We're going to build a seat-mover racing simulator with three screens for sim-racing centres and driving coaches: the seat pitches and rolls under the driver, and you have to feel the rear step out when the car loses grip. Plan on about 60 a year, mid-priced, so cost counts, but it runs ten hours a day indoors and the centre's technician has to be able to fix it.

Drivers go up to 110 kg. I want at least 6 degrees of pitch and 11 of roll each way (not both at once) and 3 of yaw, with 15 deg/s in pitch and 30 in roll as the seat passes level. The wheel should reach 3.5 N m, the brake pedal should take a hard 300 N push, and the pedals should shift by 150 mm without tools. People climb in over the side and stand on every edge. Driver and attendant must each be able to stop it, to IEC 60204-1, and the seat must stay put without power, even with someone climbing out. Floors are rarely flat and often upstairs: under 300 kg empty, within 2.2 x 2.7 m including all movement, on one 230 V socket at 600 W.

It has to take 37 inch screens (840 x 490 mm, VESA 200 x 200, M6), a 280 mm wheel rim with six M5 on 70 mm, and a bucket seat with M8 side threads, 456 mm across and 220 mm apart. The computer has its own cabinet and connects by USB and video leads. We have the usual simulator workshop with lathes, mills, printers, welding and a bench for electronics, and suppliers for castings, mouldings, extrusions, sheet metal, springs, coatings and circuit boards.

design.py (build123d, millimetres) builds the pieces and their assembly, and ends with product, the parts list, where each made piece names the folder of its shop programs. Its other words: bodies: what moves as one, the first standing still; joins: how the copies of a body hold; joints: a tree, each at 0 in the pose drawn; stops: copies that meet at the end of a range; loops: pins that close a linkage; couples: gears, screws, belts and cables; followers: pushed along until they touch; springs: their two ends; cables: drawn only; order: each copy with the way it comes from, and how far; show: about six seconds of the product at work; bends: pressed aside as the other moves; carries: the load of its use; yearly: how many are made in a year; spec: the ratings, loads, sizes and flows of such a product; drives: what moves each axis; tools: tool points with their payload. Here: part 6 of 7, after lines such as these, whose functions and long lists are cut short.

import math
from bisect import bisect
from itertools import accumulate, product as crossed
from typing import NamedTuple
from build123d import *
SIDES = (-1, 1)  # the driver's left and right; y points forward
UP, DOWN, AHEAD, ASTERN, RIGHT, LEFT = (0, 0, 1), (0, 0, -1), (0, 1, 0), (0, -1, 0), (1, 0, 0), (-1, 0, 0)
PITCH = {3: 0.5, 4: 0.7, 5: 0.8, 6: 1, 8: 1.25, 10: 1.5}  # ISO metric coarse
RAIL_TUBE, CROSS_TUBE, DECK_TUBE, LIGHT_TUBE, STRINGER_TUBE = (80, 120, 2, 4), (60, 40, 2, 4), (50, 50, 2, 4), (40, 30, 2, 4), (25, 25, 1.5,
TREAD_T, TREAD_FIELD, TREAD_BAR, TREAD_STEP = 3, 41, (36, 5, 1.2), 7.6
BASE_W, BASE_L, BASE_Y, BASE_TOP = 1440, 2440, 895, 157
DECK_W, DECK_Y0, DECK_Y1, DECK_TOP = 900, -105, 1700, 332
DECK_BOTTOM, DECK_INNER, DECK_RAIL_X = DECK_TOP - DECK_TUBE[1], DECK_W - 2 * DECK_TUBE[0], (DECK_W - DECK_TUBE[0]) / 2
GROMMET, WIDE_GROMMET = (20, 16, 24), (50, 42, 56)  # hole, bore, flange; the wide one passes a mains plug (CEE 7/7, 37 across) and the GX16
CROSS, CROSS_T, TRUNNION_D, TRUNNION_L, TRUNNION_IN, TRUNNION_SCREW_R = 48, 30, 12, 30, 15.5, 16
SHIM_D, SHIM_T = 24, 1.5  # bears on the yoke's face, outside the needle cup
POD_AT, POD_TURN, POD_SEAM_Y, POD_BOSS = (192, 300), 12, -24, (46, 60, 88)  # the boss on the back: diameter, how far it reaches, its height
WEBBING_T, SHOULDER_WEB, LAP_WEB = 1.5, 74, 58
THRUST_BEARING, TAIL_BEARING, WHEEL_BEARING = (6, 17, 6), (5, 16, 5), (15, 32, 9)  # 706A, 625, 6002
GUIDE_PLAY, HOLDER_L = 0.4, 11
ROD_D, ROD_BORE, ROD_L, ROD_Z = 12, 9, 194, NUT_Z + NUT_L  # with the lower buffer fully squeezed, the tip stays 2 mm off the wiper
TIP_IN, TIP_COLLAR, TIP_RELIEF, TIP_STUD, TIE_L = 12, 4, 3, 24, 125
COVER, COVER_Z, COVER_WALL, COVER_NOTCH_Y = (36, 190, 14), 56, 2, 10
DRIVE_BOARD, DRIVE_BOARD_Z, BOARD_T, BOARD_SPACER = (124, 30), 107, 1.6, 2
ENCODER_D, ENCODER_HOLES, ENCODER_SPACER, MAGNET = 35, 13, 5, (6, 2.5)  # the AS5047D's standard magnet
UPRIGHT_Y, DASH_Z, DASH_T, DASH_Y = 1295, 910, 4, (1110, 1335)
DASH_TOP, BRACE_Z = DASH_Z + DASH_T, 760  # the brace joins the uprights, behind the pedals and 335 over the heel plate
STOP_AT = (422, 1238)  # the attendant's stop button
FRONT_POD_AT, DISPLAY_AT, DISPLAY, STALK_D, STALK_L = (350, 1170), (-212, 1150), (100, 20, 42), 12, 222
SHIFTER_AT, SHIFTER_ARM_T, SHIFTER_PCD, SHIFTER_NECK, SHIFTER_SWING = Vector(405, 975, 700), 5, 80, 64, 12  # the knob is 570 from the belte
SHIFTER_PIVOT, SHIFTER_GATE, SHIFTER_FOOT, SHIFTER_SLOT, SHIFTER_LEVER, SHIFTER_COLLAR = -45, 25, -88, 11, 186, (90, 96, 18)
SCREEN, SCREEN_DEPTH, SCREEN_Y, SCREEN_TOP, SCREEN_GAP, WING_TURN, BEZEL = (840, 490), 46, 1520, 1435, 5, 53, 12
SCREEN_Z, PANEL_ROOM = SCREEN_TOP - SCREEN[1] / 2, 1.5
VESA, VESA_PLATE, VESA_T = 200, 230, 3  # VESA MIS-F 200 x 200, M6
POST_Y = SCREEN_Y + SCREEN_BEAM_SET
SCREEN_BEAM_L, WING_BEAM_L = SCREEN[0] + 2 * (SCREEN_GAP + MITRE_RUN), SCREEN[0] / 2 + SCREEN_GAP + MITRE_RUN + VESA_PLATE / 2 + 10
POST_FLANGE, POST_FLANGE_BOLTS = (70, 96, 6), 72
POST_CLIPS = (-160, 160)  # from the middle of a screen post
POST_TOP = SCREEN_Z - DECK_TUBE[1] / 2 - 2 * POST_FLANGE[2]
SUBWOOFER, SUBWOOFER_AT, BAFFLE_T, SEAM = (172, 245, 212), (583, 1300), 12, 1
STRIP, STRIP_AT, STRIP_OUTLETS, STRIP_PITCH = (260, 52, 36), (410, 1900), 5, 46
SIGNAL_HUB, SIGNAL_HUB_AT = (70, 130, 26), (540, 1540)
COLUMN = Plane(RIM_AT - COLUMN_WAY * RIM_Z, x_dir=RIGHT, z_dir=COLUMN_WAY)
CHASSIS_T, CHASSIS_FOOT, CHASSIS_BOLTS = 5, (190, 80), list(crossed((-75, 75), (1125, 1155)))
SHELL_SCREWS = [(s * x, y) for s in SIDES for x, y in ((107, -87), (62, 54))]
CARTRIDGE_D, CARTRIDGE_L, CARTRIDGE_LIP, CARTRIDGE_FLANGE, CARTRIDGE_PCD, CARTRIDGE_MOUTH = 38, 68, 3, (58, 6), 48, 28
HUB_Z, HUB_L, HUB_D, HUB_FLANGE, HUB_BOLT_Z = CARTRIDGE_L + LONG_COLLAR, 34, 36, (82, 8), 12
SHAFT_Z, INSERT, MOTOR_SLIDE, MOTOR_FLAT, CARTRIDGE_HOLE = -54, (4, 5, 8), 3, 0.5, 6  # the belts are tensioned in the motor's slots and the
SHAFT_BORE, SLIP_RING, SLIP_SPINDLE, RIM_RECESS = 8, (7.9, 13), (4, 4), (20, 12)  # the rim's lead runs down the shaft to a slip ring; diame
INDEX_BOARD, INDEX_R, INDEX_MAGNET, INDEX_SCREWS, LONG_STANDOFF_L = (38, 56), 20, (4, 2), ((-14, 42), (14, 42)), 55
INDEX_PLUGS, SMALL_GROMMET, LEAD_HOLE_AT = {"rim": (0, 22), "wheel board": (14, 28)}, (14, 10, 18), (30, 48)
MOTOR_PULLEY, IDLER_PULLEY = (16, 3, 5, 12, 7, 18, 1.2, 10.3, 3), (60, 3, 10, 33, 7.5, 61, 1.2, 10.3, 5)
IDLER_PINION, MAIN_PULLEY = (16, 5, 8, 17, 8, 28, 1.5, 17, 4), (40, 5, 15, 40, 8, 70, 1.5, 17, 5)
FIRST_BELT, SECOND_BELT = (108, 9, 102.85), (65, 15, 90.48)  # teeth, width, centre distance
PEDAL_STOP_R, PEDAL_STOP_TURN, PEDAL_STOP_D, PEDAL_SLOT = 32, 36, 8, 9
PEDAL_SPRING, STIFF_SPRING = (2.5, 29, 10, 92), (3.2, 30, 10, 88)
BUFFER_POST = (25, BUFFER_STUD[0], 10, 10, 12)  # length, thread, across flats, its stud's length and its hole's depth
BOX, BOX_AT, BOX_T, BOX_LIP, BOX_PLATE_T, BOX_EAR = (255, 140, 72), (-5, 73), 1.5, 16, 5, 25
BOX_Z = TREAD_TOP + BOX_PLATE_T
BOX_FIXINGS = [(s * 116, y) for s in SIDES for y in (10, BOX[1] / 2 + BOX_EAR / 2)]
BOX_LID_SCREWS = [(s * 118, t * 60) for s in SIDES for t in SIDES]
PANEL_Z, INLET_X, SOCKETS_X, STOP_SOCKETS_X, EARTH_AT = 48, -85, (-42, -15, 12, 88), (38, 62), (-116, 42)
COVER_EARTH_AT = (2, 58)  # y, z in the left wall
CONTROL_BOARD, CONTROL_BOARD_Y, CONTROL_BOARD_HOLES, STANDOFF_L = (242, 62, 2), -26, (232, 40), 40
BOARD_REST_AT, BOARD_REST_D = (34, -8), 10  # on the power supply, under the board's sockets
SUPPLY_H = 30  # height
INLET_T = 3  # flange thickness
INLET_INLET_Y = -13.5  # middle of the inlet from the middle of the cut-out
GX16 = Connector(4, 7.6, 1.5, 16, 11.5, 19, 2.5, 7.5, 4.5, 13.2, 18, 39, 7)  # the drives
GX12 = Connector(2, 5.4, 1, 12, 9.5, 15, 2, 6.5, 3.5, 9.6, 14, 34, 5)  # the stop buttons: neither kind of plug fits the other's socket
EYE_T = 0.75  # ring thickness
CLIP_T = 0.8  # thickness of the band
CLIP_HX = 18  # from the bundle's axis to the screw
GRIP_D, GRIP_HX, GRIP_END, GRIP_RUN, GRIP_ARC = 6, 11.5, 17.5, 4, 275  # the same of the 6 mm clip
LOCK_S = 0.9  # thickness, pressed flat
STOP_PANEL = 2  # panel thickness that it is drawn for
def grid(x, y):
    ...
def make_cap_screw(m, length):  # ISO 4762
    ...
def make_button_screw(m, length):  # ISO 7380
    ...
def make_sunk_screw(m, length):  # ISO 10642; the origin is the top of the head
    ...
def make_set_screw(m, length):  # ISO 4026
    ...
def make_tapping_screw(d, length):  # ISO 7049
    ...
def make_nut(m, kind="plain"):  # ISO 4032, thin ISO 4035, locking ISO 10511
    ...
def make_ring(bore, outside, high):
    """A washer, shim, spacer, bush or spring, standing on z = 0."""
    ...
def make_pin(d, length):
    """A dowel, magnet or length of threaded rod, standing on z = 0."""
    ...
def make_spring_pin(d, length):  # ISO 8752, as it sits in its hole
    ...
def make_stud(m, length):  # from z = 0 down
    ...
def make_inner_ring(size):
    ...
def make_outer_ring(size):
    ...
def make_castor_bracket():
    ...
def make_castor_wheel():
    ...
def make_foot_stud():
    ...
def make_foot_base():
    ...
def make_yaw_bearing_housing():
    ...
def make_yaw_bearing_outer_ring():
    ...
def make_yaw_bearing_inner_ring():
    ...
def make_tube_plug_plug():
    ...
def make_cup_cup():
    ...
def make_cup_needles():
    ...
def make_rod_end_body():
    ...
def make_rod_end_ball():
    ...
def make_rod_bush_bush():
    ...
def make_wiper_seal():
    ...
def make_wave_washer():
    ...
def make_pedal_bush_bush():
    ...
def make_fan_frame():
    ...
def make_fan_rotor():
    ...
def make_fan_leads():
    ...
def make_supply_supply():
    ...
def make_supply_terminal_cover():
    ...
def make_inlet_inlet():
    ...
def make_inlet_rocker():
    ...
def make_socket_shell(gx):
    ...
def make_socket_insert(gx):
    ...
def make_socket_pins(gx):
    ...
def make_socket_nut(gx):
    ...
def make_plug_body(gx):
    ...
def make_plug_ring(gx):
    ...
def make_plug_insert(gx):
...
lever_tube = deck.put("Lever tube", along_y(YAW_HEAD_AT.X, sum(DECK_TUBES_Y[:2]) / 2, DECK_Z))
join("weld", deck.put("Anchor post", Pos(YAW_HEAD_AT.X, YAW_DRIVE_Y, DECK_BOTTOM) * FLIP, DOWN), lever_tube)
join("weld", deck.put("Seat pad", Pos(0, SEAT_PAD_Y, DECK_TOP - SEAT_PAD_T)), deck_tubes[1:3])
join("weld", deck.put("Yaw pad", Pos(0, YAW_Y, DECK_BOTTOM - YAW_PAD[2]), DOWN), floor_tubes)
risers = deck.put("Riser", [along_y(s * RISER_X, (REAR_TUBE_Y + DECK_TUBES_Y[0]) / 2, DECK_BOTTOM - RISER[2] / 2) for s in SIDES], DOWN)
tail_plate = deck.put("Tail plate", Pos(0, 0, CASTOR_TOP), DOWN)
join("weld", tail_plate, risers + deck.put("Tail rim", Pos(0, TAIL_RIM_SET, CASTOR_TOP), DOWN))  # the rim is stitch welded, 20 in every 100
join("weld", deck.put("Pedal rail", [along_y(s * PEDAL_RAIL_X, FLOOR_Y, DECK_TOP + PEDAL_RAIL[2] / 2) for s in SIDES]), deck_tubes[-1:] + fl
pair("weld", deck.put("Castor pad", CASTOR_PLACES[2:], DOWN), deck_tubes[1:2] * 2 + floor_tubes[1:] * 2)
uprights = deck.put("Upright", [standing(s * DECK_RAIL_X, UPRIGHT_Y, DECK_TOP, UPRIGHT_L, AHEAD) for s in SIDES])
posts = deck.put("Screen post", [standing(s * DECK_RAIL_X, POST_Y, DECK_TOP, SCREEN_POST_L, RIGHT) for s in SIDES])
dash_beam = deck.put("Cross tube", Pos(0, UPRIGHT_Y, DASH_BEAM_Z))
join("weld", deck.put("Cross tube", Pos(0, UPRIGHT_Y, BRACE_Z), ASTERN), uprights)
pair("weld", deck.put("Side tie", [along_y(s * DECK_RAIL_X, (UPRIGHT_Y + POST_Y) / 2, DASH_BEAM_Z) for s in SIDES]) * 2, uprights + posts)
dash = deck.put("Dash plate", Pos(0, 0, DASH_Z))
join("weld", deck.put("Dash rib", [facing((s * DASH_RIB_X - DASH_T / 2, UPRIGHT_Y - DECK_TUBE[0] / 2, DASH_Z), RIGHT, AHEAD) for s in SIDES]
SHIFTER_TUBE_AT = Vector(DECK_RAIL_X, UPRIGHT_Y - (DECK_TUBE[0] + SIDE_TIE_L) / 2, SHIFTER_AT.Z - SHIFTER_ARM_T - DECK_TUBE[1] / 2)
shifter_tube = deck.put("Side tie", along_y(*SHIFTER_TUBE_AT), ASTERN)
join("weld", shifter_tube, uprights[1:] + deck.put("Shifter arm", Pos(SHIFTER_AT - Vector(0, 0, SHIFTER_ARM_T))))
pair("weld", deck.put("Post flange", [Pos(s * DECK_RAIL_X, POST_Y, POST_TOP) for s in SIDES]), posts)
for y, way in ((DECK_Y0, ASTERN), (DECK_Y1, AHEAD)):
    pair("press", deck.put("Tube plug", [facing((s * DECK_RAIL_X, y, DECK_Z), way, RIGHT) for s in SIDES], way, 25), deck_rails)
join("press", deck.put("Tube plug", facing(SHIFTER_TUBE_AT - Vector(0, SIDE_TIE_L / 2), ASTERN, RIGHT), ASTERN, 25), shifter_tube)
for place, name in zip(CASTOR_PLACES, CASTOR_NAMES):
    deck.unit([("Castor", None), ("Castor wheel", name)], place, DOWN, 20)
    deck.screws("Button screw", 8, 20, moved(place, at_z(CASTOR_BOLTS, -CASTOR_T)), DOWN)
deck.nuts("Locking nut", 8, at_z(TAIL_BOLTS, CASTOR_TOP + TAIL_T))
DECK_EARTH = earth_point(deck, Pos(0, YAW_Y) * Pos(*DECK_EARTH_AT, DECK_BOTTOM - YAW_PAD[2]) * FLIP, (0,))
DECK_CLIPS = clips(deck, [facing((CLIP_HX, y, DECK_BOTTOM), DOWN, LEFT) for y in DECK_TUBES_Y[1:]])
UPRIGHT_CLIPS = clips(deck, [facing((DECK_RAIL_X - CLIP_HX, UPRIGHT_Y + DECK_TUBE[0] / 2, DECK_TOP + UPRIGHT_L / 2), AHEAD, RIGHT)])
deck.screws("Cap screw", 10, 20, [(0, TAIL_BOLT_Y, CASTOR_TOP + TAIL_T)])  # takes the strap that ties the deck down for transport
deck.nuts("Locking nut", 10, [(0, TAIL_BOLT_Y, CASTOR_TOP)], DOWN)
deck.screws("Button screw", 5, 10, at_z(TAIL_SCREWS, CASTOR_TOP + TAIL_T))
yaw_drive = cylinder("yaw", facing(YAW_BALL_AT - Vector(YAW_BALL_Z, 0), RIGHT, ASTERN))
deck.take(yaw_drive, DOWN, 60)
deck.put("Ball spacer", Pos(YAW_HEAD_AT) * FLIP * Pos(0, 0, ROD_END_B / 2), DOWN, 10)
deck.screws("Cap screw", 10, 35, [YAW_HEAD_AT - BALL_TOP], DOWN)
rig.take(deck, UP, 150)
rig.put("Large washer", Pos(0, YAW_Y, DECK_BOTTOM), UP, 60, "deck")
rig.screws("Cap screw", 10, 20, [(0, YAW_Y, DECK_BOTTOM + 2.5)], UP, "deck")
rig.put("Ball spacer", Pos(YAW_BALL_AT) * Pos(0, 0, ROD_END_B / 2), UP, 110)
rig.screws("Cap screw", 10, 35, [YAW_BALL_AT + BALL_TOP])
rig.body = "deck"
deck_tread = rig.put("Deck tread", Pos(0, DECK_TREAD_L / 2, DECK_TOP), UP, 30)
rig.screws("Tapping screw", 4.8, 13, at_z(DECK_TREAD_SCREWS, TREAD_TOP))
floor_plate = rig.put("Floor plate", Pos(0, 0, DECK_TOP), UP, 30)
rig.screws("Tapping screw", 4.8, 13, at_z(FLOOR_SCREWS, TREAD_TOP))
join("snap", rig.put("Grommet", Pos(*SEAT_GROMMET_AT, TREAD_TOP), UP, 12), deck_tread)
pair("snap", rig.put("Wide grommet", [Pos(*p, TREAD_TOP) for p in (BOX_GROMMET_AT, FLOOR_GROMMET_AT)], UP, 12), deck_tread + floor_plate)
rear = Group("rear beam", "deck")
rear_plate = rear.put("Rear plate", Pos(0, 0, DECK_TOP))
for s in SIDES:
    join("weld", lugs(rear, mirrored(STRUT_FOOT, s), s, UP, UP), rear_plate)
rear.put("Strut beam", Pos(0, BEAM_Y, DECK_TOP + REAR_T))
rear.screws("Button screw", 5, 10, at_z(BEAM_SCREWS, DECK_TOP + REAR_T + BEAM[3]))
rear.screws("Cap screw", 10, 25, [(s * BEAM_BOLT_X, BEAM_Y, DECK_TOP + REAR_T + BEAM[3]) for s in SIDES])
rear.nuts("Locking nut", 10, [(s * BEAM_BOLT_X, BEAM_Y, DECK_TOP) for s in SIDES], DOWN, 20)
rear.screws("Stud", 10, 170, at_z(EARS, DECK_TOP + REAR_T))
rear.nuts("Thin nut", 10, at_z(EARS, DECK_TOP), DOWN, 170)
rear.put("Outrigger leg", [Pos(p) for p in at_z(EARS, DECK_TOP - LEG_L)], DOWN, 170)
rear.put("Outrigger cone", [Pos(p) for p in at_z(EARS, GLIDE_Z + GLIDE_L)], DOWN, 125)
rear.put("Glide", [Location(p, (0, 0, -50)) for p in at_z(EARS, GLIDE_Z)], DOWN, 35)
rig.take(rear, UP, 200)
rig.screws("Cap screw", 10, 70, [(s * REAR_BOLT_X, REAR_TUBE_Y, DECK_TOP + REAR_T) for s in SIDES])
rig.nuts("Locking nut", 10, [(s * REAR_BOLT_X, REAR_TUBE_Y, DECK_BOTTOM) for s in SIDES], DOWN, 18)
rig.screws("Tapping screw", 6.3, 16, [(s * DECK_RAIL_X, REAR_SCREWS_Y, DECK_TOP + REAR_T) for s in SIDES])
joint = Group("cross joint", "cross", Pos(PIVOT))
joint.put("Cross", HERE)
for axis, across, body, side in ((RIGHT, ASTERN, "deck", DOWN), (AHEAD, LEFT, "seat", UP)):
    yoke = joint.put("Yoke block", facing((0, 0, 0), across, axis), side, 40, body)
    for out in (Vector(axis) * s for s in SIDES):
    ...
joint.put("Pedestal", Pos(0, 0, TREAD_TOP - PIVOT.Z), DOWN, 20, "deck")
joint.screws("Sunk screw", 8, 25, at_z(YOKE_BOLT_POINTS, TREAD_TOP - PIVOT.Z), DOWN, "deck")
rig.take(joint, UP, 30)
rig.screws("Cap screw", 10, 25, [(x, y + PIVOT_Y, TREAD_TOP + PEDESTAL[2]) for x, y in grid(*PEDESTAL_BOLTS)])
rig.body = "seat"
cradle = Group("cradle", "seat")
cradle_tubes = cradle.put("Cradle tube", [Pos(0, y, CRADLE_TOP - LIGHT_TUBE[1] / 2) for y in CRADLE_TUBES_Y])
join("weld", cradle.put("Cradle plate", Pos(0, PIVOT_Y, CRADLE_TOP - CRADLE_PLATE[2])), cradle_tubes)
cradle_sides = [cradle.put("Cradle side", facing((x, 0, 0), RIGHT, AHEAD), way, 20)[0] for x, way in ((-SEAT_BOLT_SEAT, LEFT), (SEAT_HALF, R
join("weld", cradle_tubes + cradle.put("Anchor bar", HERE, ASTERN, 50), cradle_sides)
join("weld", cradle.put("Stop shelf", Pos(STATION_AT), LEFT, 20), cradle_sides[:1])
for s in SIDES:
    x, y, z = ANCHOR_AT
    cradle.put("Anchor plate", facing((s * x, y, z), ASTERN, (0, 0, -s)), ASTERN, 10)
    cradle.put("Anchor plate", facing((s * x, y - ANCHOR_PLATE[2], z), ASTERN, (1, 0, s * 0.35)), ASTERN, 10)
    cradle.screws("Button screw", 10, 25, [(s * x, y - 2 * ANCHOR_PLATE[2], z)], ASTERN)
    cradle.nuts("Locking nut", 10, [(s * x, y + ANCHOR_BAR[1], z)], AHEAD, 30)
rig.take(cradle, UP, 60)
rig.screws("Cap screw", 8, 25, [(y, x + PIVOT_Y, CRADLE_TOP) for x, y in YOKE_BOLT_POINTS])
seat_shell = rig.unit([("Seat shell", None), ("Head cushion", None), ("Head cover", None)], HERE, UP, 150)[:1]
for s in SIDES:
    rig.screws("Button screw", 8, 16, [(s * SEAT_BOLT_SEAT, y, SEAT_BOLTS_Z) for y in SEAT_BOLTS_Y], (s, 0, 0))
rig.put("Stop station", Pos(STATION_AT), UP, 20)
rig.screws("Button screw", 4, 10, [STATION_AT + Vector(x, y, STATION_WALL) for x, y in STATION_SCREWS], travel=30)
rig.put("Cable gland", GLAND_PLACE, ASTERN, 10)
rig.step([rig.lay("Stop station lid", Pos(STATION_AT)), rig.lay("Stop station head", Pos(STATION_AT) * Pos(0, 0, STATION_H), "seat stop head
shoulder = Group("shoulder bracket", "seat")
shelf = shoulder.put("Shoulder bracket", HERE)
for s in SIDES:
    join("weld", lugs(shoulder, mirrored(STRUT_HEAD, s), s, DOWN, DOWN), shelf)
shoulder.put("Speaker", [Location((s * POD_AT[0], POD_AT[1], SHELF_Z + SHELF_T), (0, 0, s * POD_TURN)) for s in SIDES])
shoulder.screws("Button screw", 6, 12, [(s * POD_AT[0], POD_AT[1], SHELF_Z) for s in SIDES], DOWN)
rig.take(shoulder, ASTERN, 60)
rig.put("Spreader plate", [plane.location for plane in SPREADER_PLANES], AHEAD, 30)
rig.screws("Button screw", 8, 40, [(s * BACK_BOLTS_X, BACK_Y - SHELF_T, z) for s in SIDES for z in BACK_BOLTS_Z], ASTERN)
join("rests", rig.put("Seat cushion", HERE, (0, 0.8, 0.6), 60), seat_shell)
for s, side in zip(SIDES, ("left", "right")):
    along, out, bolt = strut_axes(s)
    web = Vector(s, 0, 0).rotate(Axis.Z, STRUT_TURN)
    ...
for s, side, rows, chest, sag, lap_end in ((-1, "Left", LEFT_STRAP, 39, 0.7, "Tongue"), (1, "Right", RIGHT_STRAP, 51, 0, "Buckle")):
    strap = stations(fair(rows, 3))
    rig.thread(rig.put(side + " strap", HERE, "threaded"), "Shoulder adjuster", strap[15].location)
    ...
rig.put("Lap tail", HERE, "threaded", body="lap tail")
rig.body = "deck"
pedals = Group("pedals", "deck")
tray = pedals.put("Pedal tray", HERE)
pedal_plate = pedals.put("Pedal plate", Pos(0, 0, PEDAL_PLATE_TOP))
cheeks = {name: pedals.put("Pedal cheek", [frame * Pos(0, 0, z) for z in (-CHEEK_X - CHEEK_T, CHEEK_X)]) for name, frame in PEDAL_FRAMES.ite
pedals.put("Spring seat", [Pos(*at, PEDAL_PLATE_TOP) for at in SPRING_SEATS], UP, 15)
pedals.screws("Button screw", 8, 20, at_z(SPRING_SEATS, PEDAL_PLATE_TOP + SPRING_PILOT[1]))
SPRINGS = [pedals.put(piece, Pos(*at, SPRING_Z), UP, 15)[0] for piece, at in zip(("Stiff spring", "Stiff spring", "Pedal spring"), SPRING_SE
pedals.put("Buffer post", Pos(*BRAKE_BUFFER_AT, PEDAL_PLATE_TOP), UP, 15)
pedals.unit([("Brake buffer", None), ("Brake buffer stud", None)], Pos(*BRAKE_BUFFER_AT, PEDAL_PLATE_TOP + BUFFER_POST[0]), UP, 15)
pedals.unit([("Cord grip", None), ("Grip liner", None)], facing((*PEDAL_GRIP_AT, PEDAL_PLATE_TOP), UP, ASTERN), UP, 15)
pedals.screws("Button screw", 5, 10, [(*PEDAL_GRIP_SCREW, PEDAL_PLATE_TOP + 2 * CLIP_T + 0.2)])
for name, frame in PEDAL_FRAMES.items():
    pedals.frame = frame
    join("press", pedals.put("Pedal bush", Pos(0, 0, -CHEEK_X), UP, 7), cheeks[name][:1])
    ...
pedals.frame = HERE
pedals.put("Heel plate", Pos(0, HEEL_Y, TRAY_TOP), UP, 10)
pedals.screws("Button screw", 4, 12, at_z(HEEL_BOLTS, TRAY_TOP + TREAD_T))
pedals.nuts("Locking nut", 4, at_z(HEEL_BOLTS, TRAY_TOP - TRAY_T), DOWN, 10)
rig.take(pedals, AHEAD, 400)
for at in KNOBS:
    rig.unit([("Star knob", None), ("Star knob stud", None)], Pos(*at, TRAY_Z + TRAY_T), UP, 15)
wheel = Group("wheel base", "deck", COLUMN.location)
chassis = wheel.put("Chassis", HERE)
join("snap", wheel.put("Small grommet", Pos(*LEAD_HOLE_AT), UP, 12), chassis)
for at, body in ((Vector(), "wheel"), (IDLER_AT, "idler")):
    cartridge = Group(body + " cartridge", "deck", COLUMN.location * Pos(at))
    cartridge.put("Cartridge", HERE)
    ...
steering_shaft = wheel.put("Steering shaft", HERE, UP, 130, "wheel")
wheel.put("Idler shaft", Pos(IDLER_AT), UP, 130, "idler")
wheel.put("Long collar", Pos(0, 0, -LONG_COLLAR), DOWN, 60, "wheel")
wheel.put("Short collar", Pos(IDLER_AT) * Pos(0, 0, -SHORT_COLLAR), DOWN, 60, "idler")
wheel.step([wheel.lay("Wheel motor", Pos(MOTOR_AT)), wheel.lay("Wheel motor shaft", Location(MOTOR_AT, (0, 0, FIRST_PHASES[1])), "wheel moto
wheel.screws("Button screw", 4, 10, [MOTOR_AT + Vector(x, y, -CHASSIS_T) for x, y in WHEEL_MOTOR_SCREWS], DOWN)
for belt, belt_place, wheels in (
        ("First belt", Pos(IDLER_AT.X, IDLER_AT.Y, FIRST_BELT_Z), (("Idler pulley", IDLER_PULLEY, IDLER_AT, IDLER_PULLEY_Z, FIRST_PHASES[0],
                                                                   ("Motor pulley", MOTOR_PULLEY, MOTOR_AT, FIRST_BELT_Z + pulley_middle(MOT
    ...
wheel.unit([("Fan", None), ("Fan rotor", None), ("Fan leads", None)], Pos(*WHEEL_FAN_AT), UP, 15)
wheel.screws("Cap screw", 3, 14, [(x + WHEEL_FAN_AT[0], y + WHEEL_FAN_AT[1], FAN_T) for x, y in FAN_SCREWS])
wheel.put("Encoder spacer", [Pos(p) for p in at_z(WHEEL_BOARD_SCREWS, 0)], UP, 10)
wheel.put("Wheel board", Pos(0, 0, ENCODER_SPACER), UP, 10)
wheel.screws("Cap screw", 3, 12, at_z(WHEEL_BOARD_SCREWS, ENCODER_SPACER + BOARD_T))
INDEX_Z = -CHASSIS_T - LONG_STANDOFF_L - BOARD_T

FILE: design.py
SLIP_RING_Z = SHAFT_Z - SLIP_SPINDLE[1]
slip_ring = wheel.unit([("Slip ring", "wheel"), ("Slip ring spindle", None)], Pos(0, 0, SLIP_RING_Z), DOWN, 15)
join("glue", slip_ring[:1], steering_shaft)
join("glue", wheel.put("Index magnet", Pos(0, INDEX_R, SHAFT_Z - INDEX_MAGNET[1]), DOWN, 10, "wheel"), ["Main pulley-1"])
wheel.put("Long standoff", [facing(p, DOWN) for p in at_z(INDEX_SCREWS, -CHASSIS_T)], DOWN, 10)
join("glue", wheel.put("Index board", Pos(0, 0, INDEX_Z), DOWN, 10), slip_ring[1:])  # in soft silicone, which takes up the run-out
wheel.screws("Cap screw", 3, 8, at_z(INDEX_SCREWS, INDEX_Z), DOWN)
wheel.put("Long collar", Pos(0, 0, CARTRIDGE_L), UP, 65, "wheel")
lid = Group("front shell", "deck", COLUMN.location)
join("glue", lid.put("Front shell", HERE), lid.put("Insert", [facing(p, DOWN) for p in at_z(SHELL_SCREWS, 0)], DOWN, 10))
wheel.take(lid, UP, 135)
wheel.put("Rear shell", Location((0, 0, -CHASSIS_T), (0, 180, 0)), DOWN, 70)
wheel.screws("Cap screw", INSERT[0], 20, at_z(SHELL_SCREWS, -CHASSIS_T - 8), DOWN)
wheel.put("Wheel hub", Pos(0, 0, HUB_Z), UP, 40, "wheel")
for out in HUB_SCREWS:  # slackened, they free the hub, and with it the front shell
    wheel.screws("Set screw", HUB_SCREW, 10, [out * (WHEEL_BEARING[0] / 2 - seat_depth(HUB_SCREW) + 10) + Vector(0, 0, HUB_Z + HUB_BOLT_Z)], out, "wheel", HUB_D / 2)
RIM_PLACE = Pos(0, 0, HUB_Z + HUB_L)
wheel.step([wheel.lay("Rim", RIM_PLACE, "wheel"), *[wheel.lay("Paddle", RIM_PLACE * Rot(0, 0, turn), "wheel") for turn in (0, 180)]], UP, 30)
wheel.screws("Button screw", 5, 12, at_z(RIM_SCREWS, HUB_Z + HUB_L + SPOKE_T), UP, "wheel")
rig.take(wheel, UP, 60)
rig.screws("Button screw", 6, 16, at_z(CHASSIS_BOLTS, DASH_Z), DOWN, travel=110)
rig.nuts("Locking nut", 6, at_z(CHASSIS_BOLTS, DASH_TOP + CHASSIS_T), UP, 8)

# On the dash
GEAR_PIVOT = SHIFTER_AT + LEVER_AT
rig.step([rig.lay("Shifter", Pos(SHIFTER_AT)), rig.lay("Shifter collar", Pos(SHIFTER_AT)), rig.lay("Shifter gimbal", Pos(GEAR_PIVOT), "gimbal"), rig.lay("Gear lever", Pos(GEAR_PIVOT), "gear lever")], UP, 102)
rig.screws("Cap screw", 5, 12, [SHIFTER_AT + Vector(x, y, -SHIFTER_ARM_T) for x, y in SHIFTER_SCREWS], DOWN, travel=110)
SHIFTER_GRIP = facing(SHIFTER_TUBE_AT + Vector(GRIP_HX, 0, -DECK_TUBE[1] / 2), DOWN, LEFT)
rig.unit([("Cord grip", None), ("Grip liner", None)], SHIFTER_GRIP, DOWN, 15)
rig.screws("Tapping screw", 4.8, 13, moved(SHIFTER_GRIP, [(GRIP_HX, 0, 2 * CLIP_T + 0.2)]), DOWN)
FRONT_PODS = [(s * FRONT_POD_AT[0], FRONT_POD_AT[1]) for s in SIDES]
rig.put("Speaker", [Location(p, (0, 0, 180 - s * 2 * POD_TURN)) for s, p in zip(SIDES, at_z(FRONT_PODS, DASH_TOP))], UP, 20)
rig.put("Display stalk", Pos(*DISPLAY_AT, DASH_TOP), UP, 20)
rig.screws("Button screw", 6, 12, at_z([*FRONT_PODS, DISPLAY_AT], DASH_Z), DOWN, travel=110)
rig.put("Display", Pos(*DISPLAY_AT, DASH_TOP + STALK_L), UP, 15)
STOP_PLACE = along_y(*STOP_AT, DASH_TOP)
rig.unit([("Stop button", None), ("Stop head", "stop head")], STOP_PLACE, UP, 20)
rig.put("Stop nut", STOP_PLACE * Pos(0, 0, STOP_PANEL - DASH_T), DOWN, 15)
rig.put("Stop contacts", STOP_PLACE, DOWN, 15)

# Screens
UPRIGHT_FACE = facing((0, 0, 0), ASTERN, RIGHT)
SCREEN_PLACES = [Pos(0, SCREEN_Y, SCREEN_Z) * UPRIGHT_FACE] + [Location((s * (SCREEN[0] / 2 + SCREEN_GAP), SCREEN_Y, SCREEN_Z), (0, 0, -s * WING_TURN)) * Pos(s * SCREEN[0] / 2, 0, 0) * UPRIGHT_FACE for s in SIDES]
WING_PLACES = [Location((s * SCREEN_BEAM_L / 2, POST_Y, SCREEN_Z), (0, 0, -s * WING_TURN)) * Rot(0, 90 - 90 * s, 0) * Pos(WING_BEAM_L / 2, 0, 0) for s in SIDES]
gantry = Group("screen beam", "deck")
beams = gantry.put("Screen beam", Pos(0, POST_Y, SCREEN_Z)) + gantry.put("Wing beam", WING_PLACES)
join("weld", beams[:1], beams[1:])
pair("weld", gantry.put("VESA plate", [place * Pos(0, 0, -SCREEN_DEPTH - VESA_T) for place in SCREEN_PLACES], UP, 150), beams)
join("weld", gantry.put("Post flange", [Pos(s * DECK_RAIL_X, POST_Y, POST_TOP + POST_FLANGE[2]) for s in SIDES], DOWN, 20), beams[:1])
for place, beam in zip(WING_PLACES, beams[1:]):
    end = place * facing((WING_BEAM_L / 2, 0, 0), RIGHT, AHEAD)
    join("press", gantry.put("Tube plug", end, Plane(end).z_dir, 25), [beam])
rig.take(gantry, UP, 60)
FLANGE_BOLTS = [(s * DECK_RAIL_X, POST_Y + t * POST_FLANGE_BOLTS / 2) for s in SIDES for t in SIDES]
rig.screws("Cap screw", 8, 25, at_z(FLANGE_BOLTS, POST_TOP + 2 * POST_FLANGE[2]))
rig.nuts("Locking nut", 8, at_z(FLANGE_BOLTS, POST_TOP), DOWN)
for place in SCREEN_PLACES:
    rig.unit([("Screen", None), ("Screen panel", None)], place, UP, 500)
    rig.screws("Button screw", 6, 12, moved(place, at_z(grid(VESA, VESA), -SCREEN_DEPTH - VESA_T)), -Plane(place).z_dir)
SCREEN_CLIPS = clips(rig, [facing((DECK_W / 2, POST_Y + CLIP_HX, DECK_TOP + SCREEN_POST_L / 2 + z), RIGHT, ASTERN) for z in POST_CLIPS[::-1]])

# Controller box
box = Group("controller", "deck", Pos(*BOX_AT, BOX_Z))
box.put("Box plate", HERE)
box_tray = box.put("Box tray", HERE, UP, 10)
supply = box.unit([("Power supply", None), ("Terminal cover", None)], Location((0, 0, BOX_T), (0, 0, 180)), RIGHT, 240)[:1]
join("glue", box.put("Board rest", Pos(*BOARD_REST_AT, BOX_T + SUPPLY_H), UP, 10), supply)
box.screws("Sunk screw", 4, 10, at_z(SUPPLY_SCREWS, -BOX_PLATE_T), DOWN)
box.screws("Sunk screw", 4, 20, at_z([EARTH_AT], -BOX_PLATE_T), DOWN)  # earth stud
box.nuts("Nut", 4, at_z([EARTH_AT], BOX_T), UP, 15)
EYE_Z = BOX_T + 3.2
EYE_PLACES = [Location((*EARTH_AT, EYE_Z + k * EYE_T), (0, 0, turn)) for k, turn in enumerate((90, -110, -75))]
for place in EYE_PLACES:
    box.unit([("Ring terminal", None), ("Terminal sleeve", None)], place, UP, 12)
box.put("Lock washer", Pos(*EARTH_AT, EYE_Z + len(EYE_PLACES) * EYE_T), UP, 12)

box.nuts("Nut", 4, at_z([EARTH_AT], EYE_Z + len(EYE_PLACES) * EYE_T + LOCK_S), UP, 12)
box.put("Standoff", [Pos(p) for p in at_z(STANDOFFS, BOX_T)], UP, 8)
INLET_PLACE = facing((INLET_X, BOX[1] / 2, PANEL_Z), AHEAD, UP)
mains_inlet = box.unit([("Mains inlet", None), ("Mains switch", None)], INLET_PLACE, AHEAD, 36)[:1]
join("snap", mains_inlet, box_tray)
SOCKET_PLACES = [facing((x, BOX[1] / 2 - BOX_T, PANEL_Z), AHEAD, LEFT) for x, _ in SOCKETS]
CONNECTOR_NAMES = {GX16: ("Socket", "Plug"), GX12: ("Stop socket", "Stop plug")}
for place, (_, gx) in zip(SOCKET_PLACES, SOCKETS):
    name = CONNECTOR_NAMES[gx][0]
    socket = box.unit([(name + part, None) for part in ("", " insert", " pins")], place, ASTERN, 32)
    join("press", socket[:1], socket[1:2])
    box.put(name + " nut", place * Pos(0, 0, BOX_T - 2), AHEAD, 12)
box.put("Control board", Pos(0, CONTROL_BOARD_Y, BOX_T + STANDOFF_L), RIGHT, 250)
box.screws("Cap screw", 3, 8, at_z(STANDOFFS, BOX_T + STANDOFF_L + CONTROL_BOARD[2]))
rig.take(box, UP, 30)
rig.screws("Tapping screw", 4.8, 13, [box.point((x, y, BOX_T * (y < BOX[1] / 2))) for x, y in BOX_FIXINGS])
rig.frame = box.frame
hood = Group("box cover", "deck", box.frame)
join("glue", hood.put("Box cover", HERE), hood.put("Name plate", Pos(0, 0, BOX[2]), UP, 10))
COVER_EYE = facing((BOX_T + LOCK_S - BOX[0] / 2, *COVER_EARTH_AT), RIGHT, AHEAD)
hood.screws("Button screw", 4, 10, [(-BOX[0] / 2, *COVER_EARTH_AT)], LEFT)  # earth stud, on a spot that is left bare
hood.put("Lock washer", COVER_EYE * Pos(0, 0, -LOCK_S), RIGHT, 12)
hood.unit([("Ring terminal", None), ("Terminal sleeve", None)], COVER_EYE, RIGHT, 12)
hood.nuts("Nut", 4, moved(COVER_EYE, [(0, 0, EYE_T)]), RIGHT, 12)
rig.take(hood, UP, 80)
rig.screws("Tapping screw", 2.9, 6.5, at_z(BOX_LID_SCREWS, BOX[2]))
for place, (_, gx) in zip(SOCKET_PLACES, SOCKETS):
    rig.unit([(CONNECTOR_NAMES[gx][1] + part, None) for part in ("", " ring", " insert", " contacts")], place * Pos(0, 0, 1), AHEAD, 15)
join("press", rig.put("Mains plug", INLET_PLACE * Pos(0, INLET_INLET_Y, INLET_T), AHEAD, 20), mains_inlet)  # its spring contacts hold it by friction

# On the base
rig.frame, rig.body, BAR_TOP = HERE, "base", BASE_TOP + TREAD_T + TREAD_BAR[2]
for piece, at, plates in (("Subwoofer", SUBWOOFER_AT, side_treads[1:] + edge_strips[1:]), ("Signal hub", SIGNAL_HUB_AT, side_treads[1:]), ("Socket strip", STRIP_AT, end_treads[1:])):
    join("rests", rig.put(piece, Pos(*at, BAR_TOP), UP, 30), plates)


def copies(piece, shape):
    return [place * shape for place in PLACES[piece]]


if __name__ == "__main__":
    assembly = Compound(children=[
        *copies("Long rail", make_long_rail()),  # Long rail
        *copies("End rail", make_end_rail()),  # End rail
        *copies("Base tube", make_base_tube()),  # Base tube
        *copies("Tread tube", make_tread_tube()),  # Tread tube
        *copies("Anchor tube", make_anchor_tube()),  # Anchor tube
        *copies("Long stringer", make_long_stringer()),  # Long stringer
        *copies("Short stringer", make_short_stringer()),  # Short stringer
        *copies("Anchor post", make_anchor_post()),  # Anchor post
        *copies("Foot plate", make_foot_plate()),  # Foot plate
        *copies("Pivot plate", make_pivot_plate()),  # Pivot plate
        *copies("Track", make_track()),  # Track
        *copies("Foot stud", make_foot_stud()),  # Foot stud
        *copies("Foot", make_foot_base()),  # Foot
        *copies("Thin nut M10", make_nut(10, "thin")),  # Thin nut M10
        *copies("Side tread", make_side_tread()),  # Side tread
        *copies("Edge strip", make_edge_strip()),  # Edge strip
        *copies("End tread", make_end_tread()),  # End tread
        *copies("Tapping screw 4.8x13", make_tapping_screw(4.8, 13)),  # Tapping screw 4.8x13
        *copies("Yaw bearing housing", make_yaw_bearing_housing()),  # Yaw bearing housing
        *copies("Yaw bearing outer ring", make_yaw_bearing_outer_ring()),  # Yaw bearing outer ring
        *copies("Yaw bearing inner ring", make_yaw_bearing_inner_ring()),  # Yaw bearing inner ring
        *copies("Yaw pin", make_yaw_pin()),  # Yaw pin
        *copies("Large washer", make_ring(10.5, 30, 2.5)),  # Large washer
        *copies("Cap screw M10x20", make_cap_screw(10, 20)),  # Cap screw M10x20
        *copies("Cap screw M10x25", make_cap_screw(10, 25)),  # Cap screw M10x25
        *copies("Lock washer", make_lock_washer()),  # Lock washer
        *copies("Ring terminal", make_eye_terminal()),  # Ring terminal
        *copies("Terminal sleeve", make_eye_sleeve()),  # Terminal sleeve
        *copies("Cap screw M4x10", make_cap_screw(4, 10)),  # Cap screw M4x10
        *copies("Deck rail", make_deck_rail()),  # Deck rail
        *copies("Rear tube", make_rear_tube()),  # Rear tube
        *copies("Crush sleeve", make_crush_sleeve()),  # Crush sleeve
        *copies("Cross tube", make_cross_tube()),  # Cross tube
        *copies("Floor tube", make_floor_tube()),  # Floor tube
        *copies("Lever tube", make_lever_tube()),  # Lever tube
        *copies("Seat pad", make_seat_pad()),  # Seat pad
        *copies("Yaw pad", make_yaw_pad()),  # Yaw pad
        *copies("Riser", make_riser()),  # Riser
        *copies("Tail plate", make_tail_plate()),  # Tail plate
        *copies("Tail rim", make_tail_rim()),  # Tail rim
        *copies("Pedal rail", make_pedal_rail()),  # Pedal rail
        *copies("Castor pad", make_castor_pad()),  # Castor pad
        *copies("Upright", make_upright()),  # Upright
        *copies("Screen post", make_screen_post()),  # Screen post
        *copies("Side tie", make_side_tie()),  # Side tie
        *copies("Dash plate", make_dash_plate()),  # Dash plate
        *copies("Dash rib", make_dash_rib()),  # Dash rib
        *copies("Shifter arm", make_shifter_arm()),  # Shifter arm
        *copies("Post flange", make_post_flange()),  # Post flange
        *copies("Tube plug", make_tube_plug_plug()),  # Tube plug
        *copies("Castor", make_castor_bracket()),  # Castor
        *copies("Castor wheel", make_castor_wheel()),  # Castor wheel
        *copies("Button screw M8x20", make_button_screw(8, 20)),  # Button screw M8x20
        *copies("Locking nut M8", make_nut(8, "locking")),  # Locking nut M8
        *copies("Cable clip", make_clip_band()),  # Cable clip
        *copies("Clip liner", make_clip_liner()),  # Clip liner
        *copies("Locking nut M10", make_nut(10, "locking")),  # Locking nut M10
        *copies("Ball nut", make_ball_nut()),  # Ball nut
        *copies("Ball screw", make_ball_screw()),  # Ball screw
        *copies("Piston", make_piston()),  # Piston
        *copies("Rod holder", make_rod_holder()),  # Rod holder
        *copies("Cap screw M3x35", make_cap_screw(3, 35)),  # Cap screw M3x35
        *copies("Piston rod", make_piston_rod()),  # Piston rod
        *copies("Bearing block", make_bearing_block()),  # Bearing block
        *copies("Thrust bearing outer ring", make_outer_ring(THRUST_BEARING)),  # Thrust bearing outer ring
        *copies("Thrust bearing inner ring", make_inner_ring(THRUST_BEARING)),  # Thrust bearing inner ring
        *copies("Retainer", make_retainer()),  # Retainer
        *copies("Sunk screw M3x10", make_sunk_screw(3, 10)),  # Sunk screw M3x10
        *copies("End buffer", make_end_buffer()),  # End buffer
        *copies("Rotor spacer", make_rotor_spacer()),  # Rotor spacer
        *copies("Rotor", make_rotor()),  # Rotor
        *copies("Thin nut M6", make_nut(6, "thin")),  # Thin nut M6
        *copies("Barrel", make_barrel()),  # Barrel
        *copies("Stator", make_stator()),  # Stator
        *copies("Windings", make_windings()),  # Windings
        *copies("Tail bearing outer ring", make_outer_ring(TAIL_BEARING)),  # Tail bearing outer ring
        *copies("Tail bearing inner ring", make_inner_ring(TAIL_BEARING)),  # Tail bearing inner ring
        *copies("Wave washer", make_wave_washer()),  # Wave washer
        *copies("Motor cap", make_motor_cap()),  # Motor cap
        *copies("Holding brake", make_holding_brake()),  # Holding brake
        *copies("Brake disc", make_brake_disc()),  # Brake disc
        *copies("Encoder plate", make_encoder_plate()),  # Encoder plate
        *copies("Tie screw", make_cap_screw(3, TIE_L)),  # Tie screw
        *copies("Encoder magnet", make_pin(*MAGNET)),  # Encoder magnet
        *copies("Encoder board", make_encoder_board()),  # Encoder board
        *copies("Encoder lid", make_encoder_lid()),  # Encoder lid
        *copies("Button screw M3x16", make_button_screw(3, 16)),  # Button screw M3x16
        *copies("Nose", make_nose()),  # Nose
        *copies("Rod bush", make_rod_bush_bush()),  # Rod bush
        *copies("Wiper", make_wiper_seal()),  # Wiper
        *copies("Cap screw M3x20", make_cap_screw(3, 20)),  # Cap screw M3x20
        *copies("Rod tip", make_rod_tip()),  # Rod tip
        *copies("Board spacer", make_ring(3.2, 6, BOARD_SPACER)),  # Board spacer
        *copies("Drive board", make_drive_board()),  # Drive board
        *copies("Cap screw M3x8", make_cap_screw(3, 8)),  # Cap screw M3x8
        *copies("Cover spacer", make_ring(3.2, 6, COVER[2] - COVER_WALL)),  # Cover spacer
        *copies("Board cover", make_board_cover()),  # Board cover
        *copies("Button screw M3x18", make_button_screw(3, 18)),  # Button screw M3x18
        *copies("Strut bracket", make_strut_bracket()),  # Strut bracket
        *copies("End block", make_end_block()),  # End block
        *copies("Button screw M4x10", make_button_screw(4, 10)),  # Button screw M4x10
        *copies("Cord grip", make_clip_band(GRIP_D, GRIP_HX, GRIP_END)),  # Cord grip
        *copies("Grip liner", make_clip_liner(GRIP_D, GRIP_RUN, GRIP_ARC)),  # Grip liner
        *copies("Button screw M5x10", make_button_screw(5, 10)),  # Button screw M5x10
        *copies("Stud M10x45", make_stud(10, 45)),  # Stud M10x45
        *copies("Rod end", make_rod_end_body()),  # Rod end
        *copies("Rod end ball", make_rod_end_ball()),  # Rod end ball
        *copies("Ball spacer", make_ball_spacer()),  # Ball spacer
        *copies("Cap screw M10x35", make_cap_screw(10, 35)),  # Cap screw M10x35

        *copies("Deck tread", make_deck_tread()),  # Deck tread
        *copies("Floor plate", make_floor_plate()),  # Floor plate
        *copies("Grommet", make_grommet(*GROMMET)),  # Grommet
        *copies("Wide grommet", make_grommet(*WIDE_GROMMET)),  # Wide grommet
        *copies("Rear plate", make_rear_plate()),  # Rear plate
        *copies("Lug", make_lug()),  # Lug
        *copies("Strut beam", make_strut_beam()),  # Strut beam
        *copies("Stud M10x170", make_stud(10, 170)),  # Stud M10x170
        *copies("Outrigger leg", make_outrigger_leg()),  # Outrigger leg
        *copies("Outrigger cone", make_outrigger_cone()),  # Outrigger cone
        *copies("Glide", make_glide()),  # Glide
        *copies("Cap screw M10x70", make_cap_screw(10, 70)),  # Cap screw M10x70
        *copies("Cross", make_cross()),  # Cross
        *copies("Trunnion", make_pin(TRUNNION_D, TRUNNION_L)),  # Trunnion
        *copies("Set screw M5x8", make_set_screw(5, 8)),  # Set screw M5x8
        *copies("Thrust shim", make_ring(TRUNNION_D + 0.1, SHIM_D, SHIM_T)),  # Thrust shim
        *copies("Yoke block", make_yoke_block()),  # Yoke block
        *copies("Needle cup", make_cup_cup()),  # Needle cup
        *copies("Needles", make_cup_needles()),  # Needles
        *copies("Pedestal", make_pedestal()),  # Pedestal
        *copies("Sunk screw M8x25", make_sunk_screw(8, 25)),  # Sunk screw M8x25
        *copies("Cradle tube", make_cradle_tube()),  # Cradle tube
        *copies("Cradle plate", make_cradle_plate()),  # Cradle plate
        *copies("Cradle side", make_cradle_side()),  # Cradle side
        *copies("Anchor bar", make_anchor_bar()),  # Anchor bar
        *copies("Stop shelf", make_stop_shelf()),  # Stop shelf
        *copies("Stop station", make_station_base()),  # Stop station
        *copies("Stop station lid", make_station_lid()),  # Stop station lid
        *copies("Stop station head", make_stop_head()),  # Stop station head
        *copies("Cable gland", make_cable_gland()),  # Cable gland
        *copies("Anchor plate", make_anchor_plate()),  # Anchor plate
        *copies("Button screw M10x25", make_button_screw(10, 25)),  # Button screw M10x25
        *copies("Cap screw M8x25", make_cap_screw(8, 25)),  # Cap screw M8x25
        *copies("Seat shell", make_seat_shell()),  # Seat shell
        *copies("Seat cushion", make_seat_cushion()),  # Seat cushion
        *copies("Head cushion", make_head_cushion()),  # Head cushion
        *copies("Head cover", make_head_cover()),  # Head cover
        *copies("Spreader plate", make_spreader_plate()),  # Spreader plate
        *copies("Button screw M8x40", make_button_screw(8, 40)),  # Button screw M8x40
        *copies("Button screw M8x16", make_button_screw(8, 16)),  # Button screw M8x16
        *copies("Shoulder bracket", make_shoulder_bracket()),  # Shoulder bracket
        *copies("Speaker", make_speaker()),  # Speaker
        *copies("Button screw M6x12", make_button_screw(6, 12)),  # Button screw M6x12
        *copies("Stud M10x100", make_stud(10, 100)),  # Stud M10x100
        *copies("Sleeve", make_sleeve()),  # Sleeve
        *copies("Push rod", make_push_rod()),  # Push rod
        *copies("Stud M10x80", make_stud(10, 80)),  # Stud M10x80
        *copies("Cap screw M10x50", make_cap_screw(10, 50)),  # Cap screw M10x50
        *copies("Left strap", make_left_strap()),  # Left strap
        *copies("Shoulder adjuster", make_adjuster(SHOULDER_WEB, 3)),  # Shoulder adjuster
        *copies("Chest adjuster", make_adjuster(SHOULDER_WEB, 3.6)),  # Chest adjuster
        *copies("Tongue", make_tongue()),  # Tongue
        *copies("Left lap strap", make_lap_strap(-1)),  # Left lap strap
        *copies("Lap adjuster", make_adjuster(LAP_WEB, WEBBING_T + 0.1)),  # Lap adjuster
        *copies("Left lap loop", make_lap_loop(-1)),  # Left lap loop
        *copies("Right strap", make_right_strap()),  # Right strap
        *copies("Right lap strap", make_lap_strap(1)),  # Right lap strap
        *copies("Right lap loop", make_lap_loop(1)),  # Right lap loop
        *copies("Buckle", make_buckle()),  # Buckle
        *copies("Lap tail", make_lap_tail()),  # Lap tail
        *copies("Pedal tray", make_pedal_tray()),  # Pedal tray
        *copies("Pedal plate", make_pedal_plate()),  # Pedal plate
        *copies("Pedal cheek", make_pedal_cheek()),  # Pedal cheek
        *copies("Pedal spring", make_pedal_spring(PEDAL_SPRING)),  # Pedal spring
        *copies("Stiff spring", make_pedal_spring(STIFF_SPRING)),  # Stiff spring
        *copies("Brake buffer", make_brake_buffer()),  # Brake buffer
        *copies("Brake buffer stud", make_brake_buffer_stud()),  # Brake buffer stud
        *copies("Pedal bush", make_pedal_bush_bush()),  # Pedal bush
        *copies("Pedal arm", make_pedal_arm()),  # Pedal arm
        *copies("Spring seat", make_spring_seat()),  # Spring seat
        *copies("Buffer post", make_standoff(*BUFFER_POST)),  # Buffer post
        *copies("Pedal pad", make_pedal_pad()),  # Pedal pad
        *copies("Sunk screw M4x10", make_sunk_screw(4, 10)),  # Sunk screw M4x10
        *copies("Pedal shaft", make_pedal_shaft()),  # Pedal shaft
        *copies("Stop pin", make_spring_pin(PEDAL_STOP_D, 32)),  # Stop pin
        *copies("Sensor collar", make_sensor_collar()),  # Sensor collar
        *copies("Encoder spacer", make_ring(3.2, 6, ENCODER_SPACER)),  # Encoder spacer
        *copies("Cap screw M3x12", make_cap_screw(3, 12)),  # Cap screw M3x12
        *copies("Heel plate", make_heel_plate()),  # Heel plate
        *copies("Button screw M4x12", make_button_screw(4, 12)),  # Button screw M4x12
        *copies("Locking nut M4", make_nut(4, "locking")),  # Locking nut M4
        *copies("Star knob", make_star_knob()),  # Star knob
        *copies("Star knob stud", make_star_knob_stud()),  # Star knob stud
        *copies("Tapping screw 6.3x16", make_tapping_screw(6.3, 16)),  # Tapping screw 6.3x16
        *copies("Chassis", make_chassis()),  # Chassis
        *copies("Small grommet", make_grommet(*SMALL_GROMMET, CHASSIS_T)),  # Small grommet
        *copies("Cartridge", make_cartridge()),  # Cartridge
        *copies("Wheel bearing outer ring", make_outer_ring(WHEEL_BEARING)),  # Wheel bearing outer ring
        *copies("Wheel bearing inner ring", make_inner_ring(WHEEL_BEARING)),  # Wheel bearing inner ring
        *copies("Race spacer", make_race_spacer()),  # Race spacer
        *copies("Cap screw M5x12", make_cap_screw(5, 12)),  # Cap screw M5x12
        *copies("Steering shaft", make_steering_shaft()),  # Steering shaft
        *copies("Idler shaft", make_idler_shaft()),  # Idler shaft
        *copies("Long collar", make_long_collar()),  # Long collar
        *copies("Short collar", make_short_collar()),  # Short collar
        *copies("Wheel motor", make_wheel_motor()),  # Wheel motor
        *copies("Wheel motor shaft", make_wheel_motor_shaft()),  # Wheel motor shaft
        *copies("Idler pulley", make_pulley(IDLER_PULLEY)),  # Idler pulley
        *copies("Set screw M5x10", make_set_screw(5, 10)),  # Set screw M5x10
        *copies("Motor pulley", make_pulley(MOTOR_PULLEY)),  # Motor pulley
        *copies("Set screw M3x4", make_set_screw(3, 4)),  # Set screw M3x4
        *copies("First belt", make_belt(FIRST_BELT, IDLER_PULLEY, MOTOR_PULLEY)),  # First belt
        *copies("Main pulley", make_pulley(MAIN_PULLEY)),  # Main pulley
        *copies("Idler pinion", make_pulley(IDLER_PINION)),  # Idler pinion
        *copies("Set screw M4x6", make_set_screw(4, 6)),  # Set screw M4x6
        *copies("Second belt", make_belt(SECOND_BELT, MAIN_PULLEY, IDLER_PINION)),  # Second belt
        *copies("Fan", make_fan_frame()),  # Fan
        *copies("Fan rotor", make_fan_rotor()),  # Fan rotor
        *copies("Fan leads", make_fan_leads()),  # Fan leads
        *copies("Cap screw M3x14", make_cap_screw(3, 14)),  # Cap screw M3x14
        *copies("Wheel board", make_wheel_board()),  # Wheel board
        *copies("Slip ring", make_slip_ring()),  # Slip ring
        *copies("Slip ring spindle", make_slip_spindle()),  # Slip ring spindle
        *copies("Index magnet", make_pin(*INDEX_MAGNET)),  # Index magnet
        *copies("Long standoff", make_standoff(LONG_STANDOFF_L)),  # Long standoff
        *copies("Index board", make_index_board()),  # Index board
        *copies("Front shell", make_front_shell()),  # Front shell
        *copies("Insert", make_insert()),  # Insert
        *copies("Rear shell", make_rear_shell()),  # Rear shell
        *copies("Cap screw M4x20", make_cap_screw(4, 20)),  # Cap screw M4x20
        *copies("Wheel hub", make_wheel_hub()),  # Wheel hub
        *copies("Rim", make_rim()),  # Rim
        *copies("Paddle", make_paddle()),  # Paddle
        *copies("Button screw M5x12", make_button_screw(5, 12)),  # Button screw M5x12
        *copies("Button screw M6x16", make_button_screw(6, 16)),  # Button screw M6x16
        *copies("Locking nut M6", make_nut(6, "locking")),  # Locking nut M6
        *copies("Shifter", make_shifter_body()),  # Shifter
        *copies("Shifter collar", make_ring(*SHIFTER_COLLAR)),  # Shifter collar
        *copies("Shifter gimbal", make_shifter_gimbal()),  # Shifter gimbal
        *copies("Gear lever", make_shifter_lever()),  # Gear lever
        *copies("Display stalk", make_display_stalk()),  # Display stalk
        *copies("Display", make_display()),  # Display
        *copies("Stop button", make_stop_body()),  # Stop button
        *copies("Stop head", make_stop_head()),  # Stop head
        *copies("Stop nut", make_stop_nut()),  # Stop nut
        *copies("Stop contacts", make_stop_contacts()),  # Stop contacts
        *copies("Screen beam", make_screen_beam()),  # Screen beam
        *copies("Wing beam", make_wing_beam()),  # Wing beam
        *copies("VESA plate", make_vesa_plate()),  # VESA plate
        *copies("Screen", make_screen_case()),  # Screen
        *copies("Screen panel", make_screen_panel()),  # Screen panel
        *copies("Box plate", make_box_plate()),  # Box plate
        *copies("Box tray", make_box_tray()),  # Box tray
        *copies("Power supply", make_supply_supply()),  # Power supply
        *copies("Terminal cover", make_supply_terminal_cover()),  # Terminal cover
        *copies("Board rest", make_pin(BOARD_REST_D, STANDOFF_L - SUPPLY_H)),  # Board rest
        *copies("Sunk screw M4x20", make_sunk_screw(4, 20)),  # Sunk screw M4x20
        *copies("Nut M4", make_nut(4)),  # Nut M4
        *copies("Standoff", make_standoff(STANDOFF_L)),  # Standoff
        *copies("Mains inlet", make_inlet_inlet()),  # Mains inlet
        *copies("Mains switch", make_inlet_rocker()),  # Mains switch
        *copies("Socket", make_socket_shell(GX16)),  # Socket
        *copies("Stop socket", make_socket_shell(GX12)),  # Stop socket
        *copies("Socket insert", make_socket_insert(GX16)),  # Socket insert
        *copies("Stop socket insert", make_socket_insert(GX12)),  # Stop socket insert
        *copies("Socket pins", make_socket_pins(GX16)),  # Socket pins
        *copies("Stop socket pins", make_socket_pins(GX12)),  # Stop socket pins
        *copies("Socket nut", make_socket_nut(GX16)),  # Socket nut
        *copies("Stop socket nut", make_socket_nut(GX12)),  # Stop socket nut
        *copies("Control board", make_control_board()),  # Control board
        *copies("Box cover", make_box_cover()),  # Box cover
        *copies("Name plate", make_name_plate()),  # Name plate
        *copies("Tapping screw 2.9x6.5", make_tapping_screw(2.9, 6.5)),  # Tapping screw 2.9x6.5
        *copies("Plug", make_plug_body(GX16)),  # Plug
        *copies("Stop plug", make_plug_body(GX12)),  # Stop plug
        *copies("Plug ring", make_plug_ring(GX16)),  # Plug ring
        *copies("Stop plug ring", make_plug_ring(GX12)),  # Stop plug ring
        *copies("Plug insert", make_plug_insert(GX16)),  # Plug insert
        *copies("Stop plug insert", make_plug_insert(GX12)),  # Stop plug insert
        *copies("Plug contacts", make_plug_contacts(GX16)),  # Plug contacts
        *copies("Stop plug contacts", make_plug_contacts(GX12)),  # Stop plug contacts
        *copies("Mains plug", make_mains_plug()),  # Mains plug
        *copies("Subwoofer", make_subwoofer()),  # Subwoofer
        *copies("Signal hub", make_signal_hub()),  # Signal hub
        *copies("Socket strip", make_socket_strip()),  # Socket strip
    ])


# ---------------------------------------------------------------- The product
STEEL, STRONG_STEEL, BRIGHT_STEEL, ALLOY, SHEET_ALLOY = "mild steel S235", "structural steel S355", "free-cutting steel 11SMnPb30", "aluminium 6061-T6", "aluminium 5052-H32"
BLACK, RED, SILVER = "black paint", "#c8161d paint", "aluminium"


def thread(male, d, pitch, start, end):
    return {"male": male, "d": d, "pitch": pitch, "from": start, "to": end}


def tappings(holes):
    return [thread(False, h.d, PITCH[h.d], h.at, Vector(h.at) + Vector(h.way) * h.depth) for h in holes]


def made(material, finish, *names, **more):
    return {name: {"folder": name.lower().replace(" ", "_"), "material": material, "finish": finish, **more} for name in names}


def bought(unit, material, finish, grams, **more):
    return {"bought": unit, "material": material, "finish": finish, "grams": grams, **more}


def tread(size):  # the rolled pattern is bought; the dealer also drills it and grinds the bars off under the fittings
    return bought(f"five-bar tread plate EN 1386, 3 mm, cut to {size[0]} x {size[1]}", "aluminium 5052-H32", "aluminium", round(size[0] * size[1] * 3.1 * 2.68e-3))


def pulley_entry(pulley, belt, grams):
    teeth, pitch, bore, hub, hub_l, *_, m = pulley
    return bought(f"timing pulley HTD {pitch}M, {teeth} teeth, {belt[1]} mm belt, bore {bore}", "aluminium 6061", "aluminium", grams, threads=[thread(False, m, PITCH[m], (bore / 2, 0, hub_l / 2), (hub / 2, 0, hub_l / 2))])


SEAT_UNIT, HARNESS_UNIT, SCREEN_UNIT = "racing bucket seat, glass-fibre shell, side mounts M8, back padded and drilled 4 x 9 to order", "four-point racing harness, 3 inch webbing, cam buckle", "37 inch LCD screen, 230 V 60 W, VESA 200 x 200"
SCREW_UNIT, MOTOR_UNIT = "ball screw and nut 8 x 5, thread 195 long, 2.2 kN", "frameless hybrid stepper motor NEMA 17, stack 30, 24 V 2.5 A, 1.2 ohm, 1.6 mH, 0.55 N m"
BRAKE_UNIT, THRUST_UNIT = "spring-applied brake for NEMA 17, 0.5 N m, 24 V 7 W, bore 5 with flat, 42 x 42 x 26", "angular contact ball bearing 706A, 6 x 17 x 6, matched face to face, light preload"
GRIP_UNIT, STATION_UNIT = "P-clip 6 mm, band 12 wide, rubber-lined steel, M5", "emergency stop station 68 x 68, 40 mm head, twist release, 1 NC, 24 V 3 A, one entry M12"
STOP_SOCKET_UNIT, STOP_PLUG_UNIT = "GX aviation connector, 12 mm panel socket, 2 pins, 125 V, 5 A", "GX aviation plug GX12-2, 2 contacts, 5 mm cable, 125 V, 5 A"
SLIP_RING_UNIT, KNOB_UNIT, BRAKE_BUFFER_UNIT = "miniature capsule slip ring 7.9 x 13, 6 ways, 1 A", "star knob 32, M6x12 stud, DIN 6336", "rubber stop buffer 20 x 30, 55 shore A, one stud M6 x 10"
WHEEL_MOTOR_UNIT, RIM_UNIT, SHIFTER_UNIT = "brushless servo motor 57 x 78, 24 V 2.5 A, 0.46 N m, with 3.3 V encoder", "steering wheel 280 mm, 6 x 70, two shift paddles and six buttons on a 3.3 V shift register", "USB gear shifter with gate and detent"

pieces = {
    **made(STEEL, BLACK, "Long rail", "End rail", "Base tube", "Tread tube", "Anchor tube", "Anchor post", "Foot plate", "Pivot plate", "Deck rail", "Rear tube", "Crush sleeve", "Cross tube", "Floor tube", "Lever tube", "Seat pad", "Yaw pad",
           "Riser", "Tail plate", "Castor pad", "Upright", "Screen post", "Side tie", "Dash plate", "Dash rib", "Post flange", "Strut beam", "Lug", "Pedestal", "Cradle tube", "Cradle plate",
           "Cradle side", "Anchor bar", "Pedal tray", "Pedal cheek", "Screen beam", "Wing beam"),
    **made(STRONG_STEEL, BLACK, "Rear plate", "Shoulder bracket", "Shifter arm", "VESA plate"),
    **made(STEEL, "zinc steel", "Chassis", "Retainer"),
    **made("steel DC01", BLACK, "Box tray", "Box cover"),
    **made("stainless steel 304", "stainless steel", "Track"),
    **made("alloy steel 42CrMo4", "chrome", "Piston rod", threads=[thread(True, ROD_D, 1, (0, 0, 0), (0, 0, HOLDER_L + 1)), thread(False, 10, 1, (0, 0, ROD_L), (0, 0, ROD_L - TIP_IN - 2))]),
    **made(BRIGHT_STEEL, "zinc steel", "Rod tip", threads=[thread(True, 10, 1, (0, 0, -TIP_IN), (0, 0, -2)), thread(True, 10, PITCH[10], (0, 0, TIP_COLLAR + TIP_RELIEF), (0, 0, TIP_COLLAR + TIP_STUD))]),
    **made(BRIGHT_STEEL, "zinc steel", "Ball spacer", "Rotor spacer", "Long collar", "Short collar"),
    **made("steel C45", "blackened steel", "Yaw pin", "Cross"),
    **made("steel C45", "bright steel", "Steering shaft", "Idler shaft"),
    **made("stainless steel 303", "stainless steel", "Pedal shaft"),
    **made("aluminium 6063-T6", SILVER, "Barrel"),
    **made(ALLOY, SILVER, "Bearing block", "Motor cap", "Nose", "Board cover", "Yoke block", "Cartridge", "Race spacer", "Pedal arm"),
    **made(ALLOY, SILVER, "Rod holder", threads=[thread(False, ROD_D, 1, (0, 0, 0), (0, 0, HOLDER_L))]),
    **made(ALLOY, RED, "End block", "Sleeve"),
    **made(ALLOY, BLACK, "Push rod", "Outrigger leg", "Wheel hub", "Display stalk"),
    **made(SHEET_ALLOY, RED, "Strut bracket"),
    **made(SHEET_ALLOY, SILVER, "Pedal pad"),
    **made(SHEET_ALLOY, BLACK, "Floor plate", "Box plate"),
    **made("acetal (POM)", "white plastic", "Piston", "Glide"),
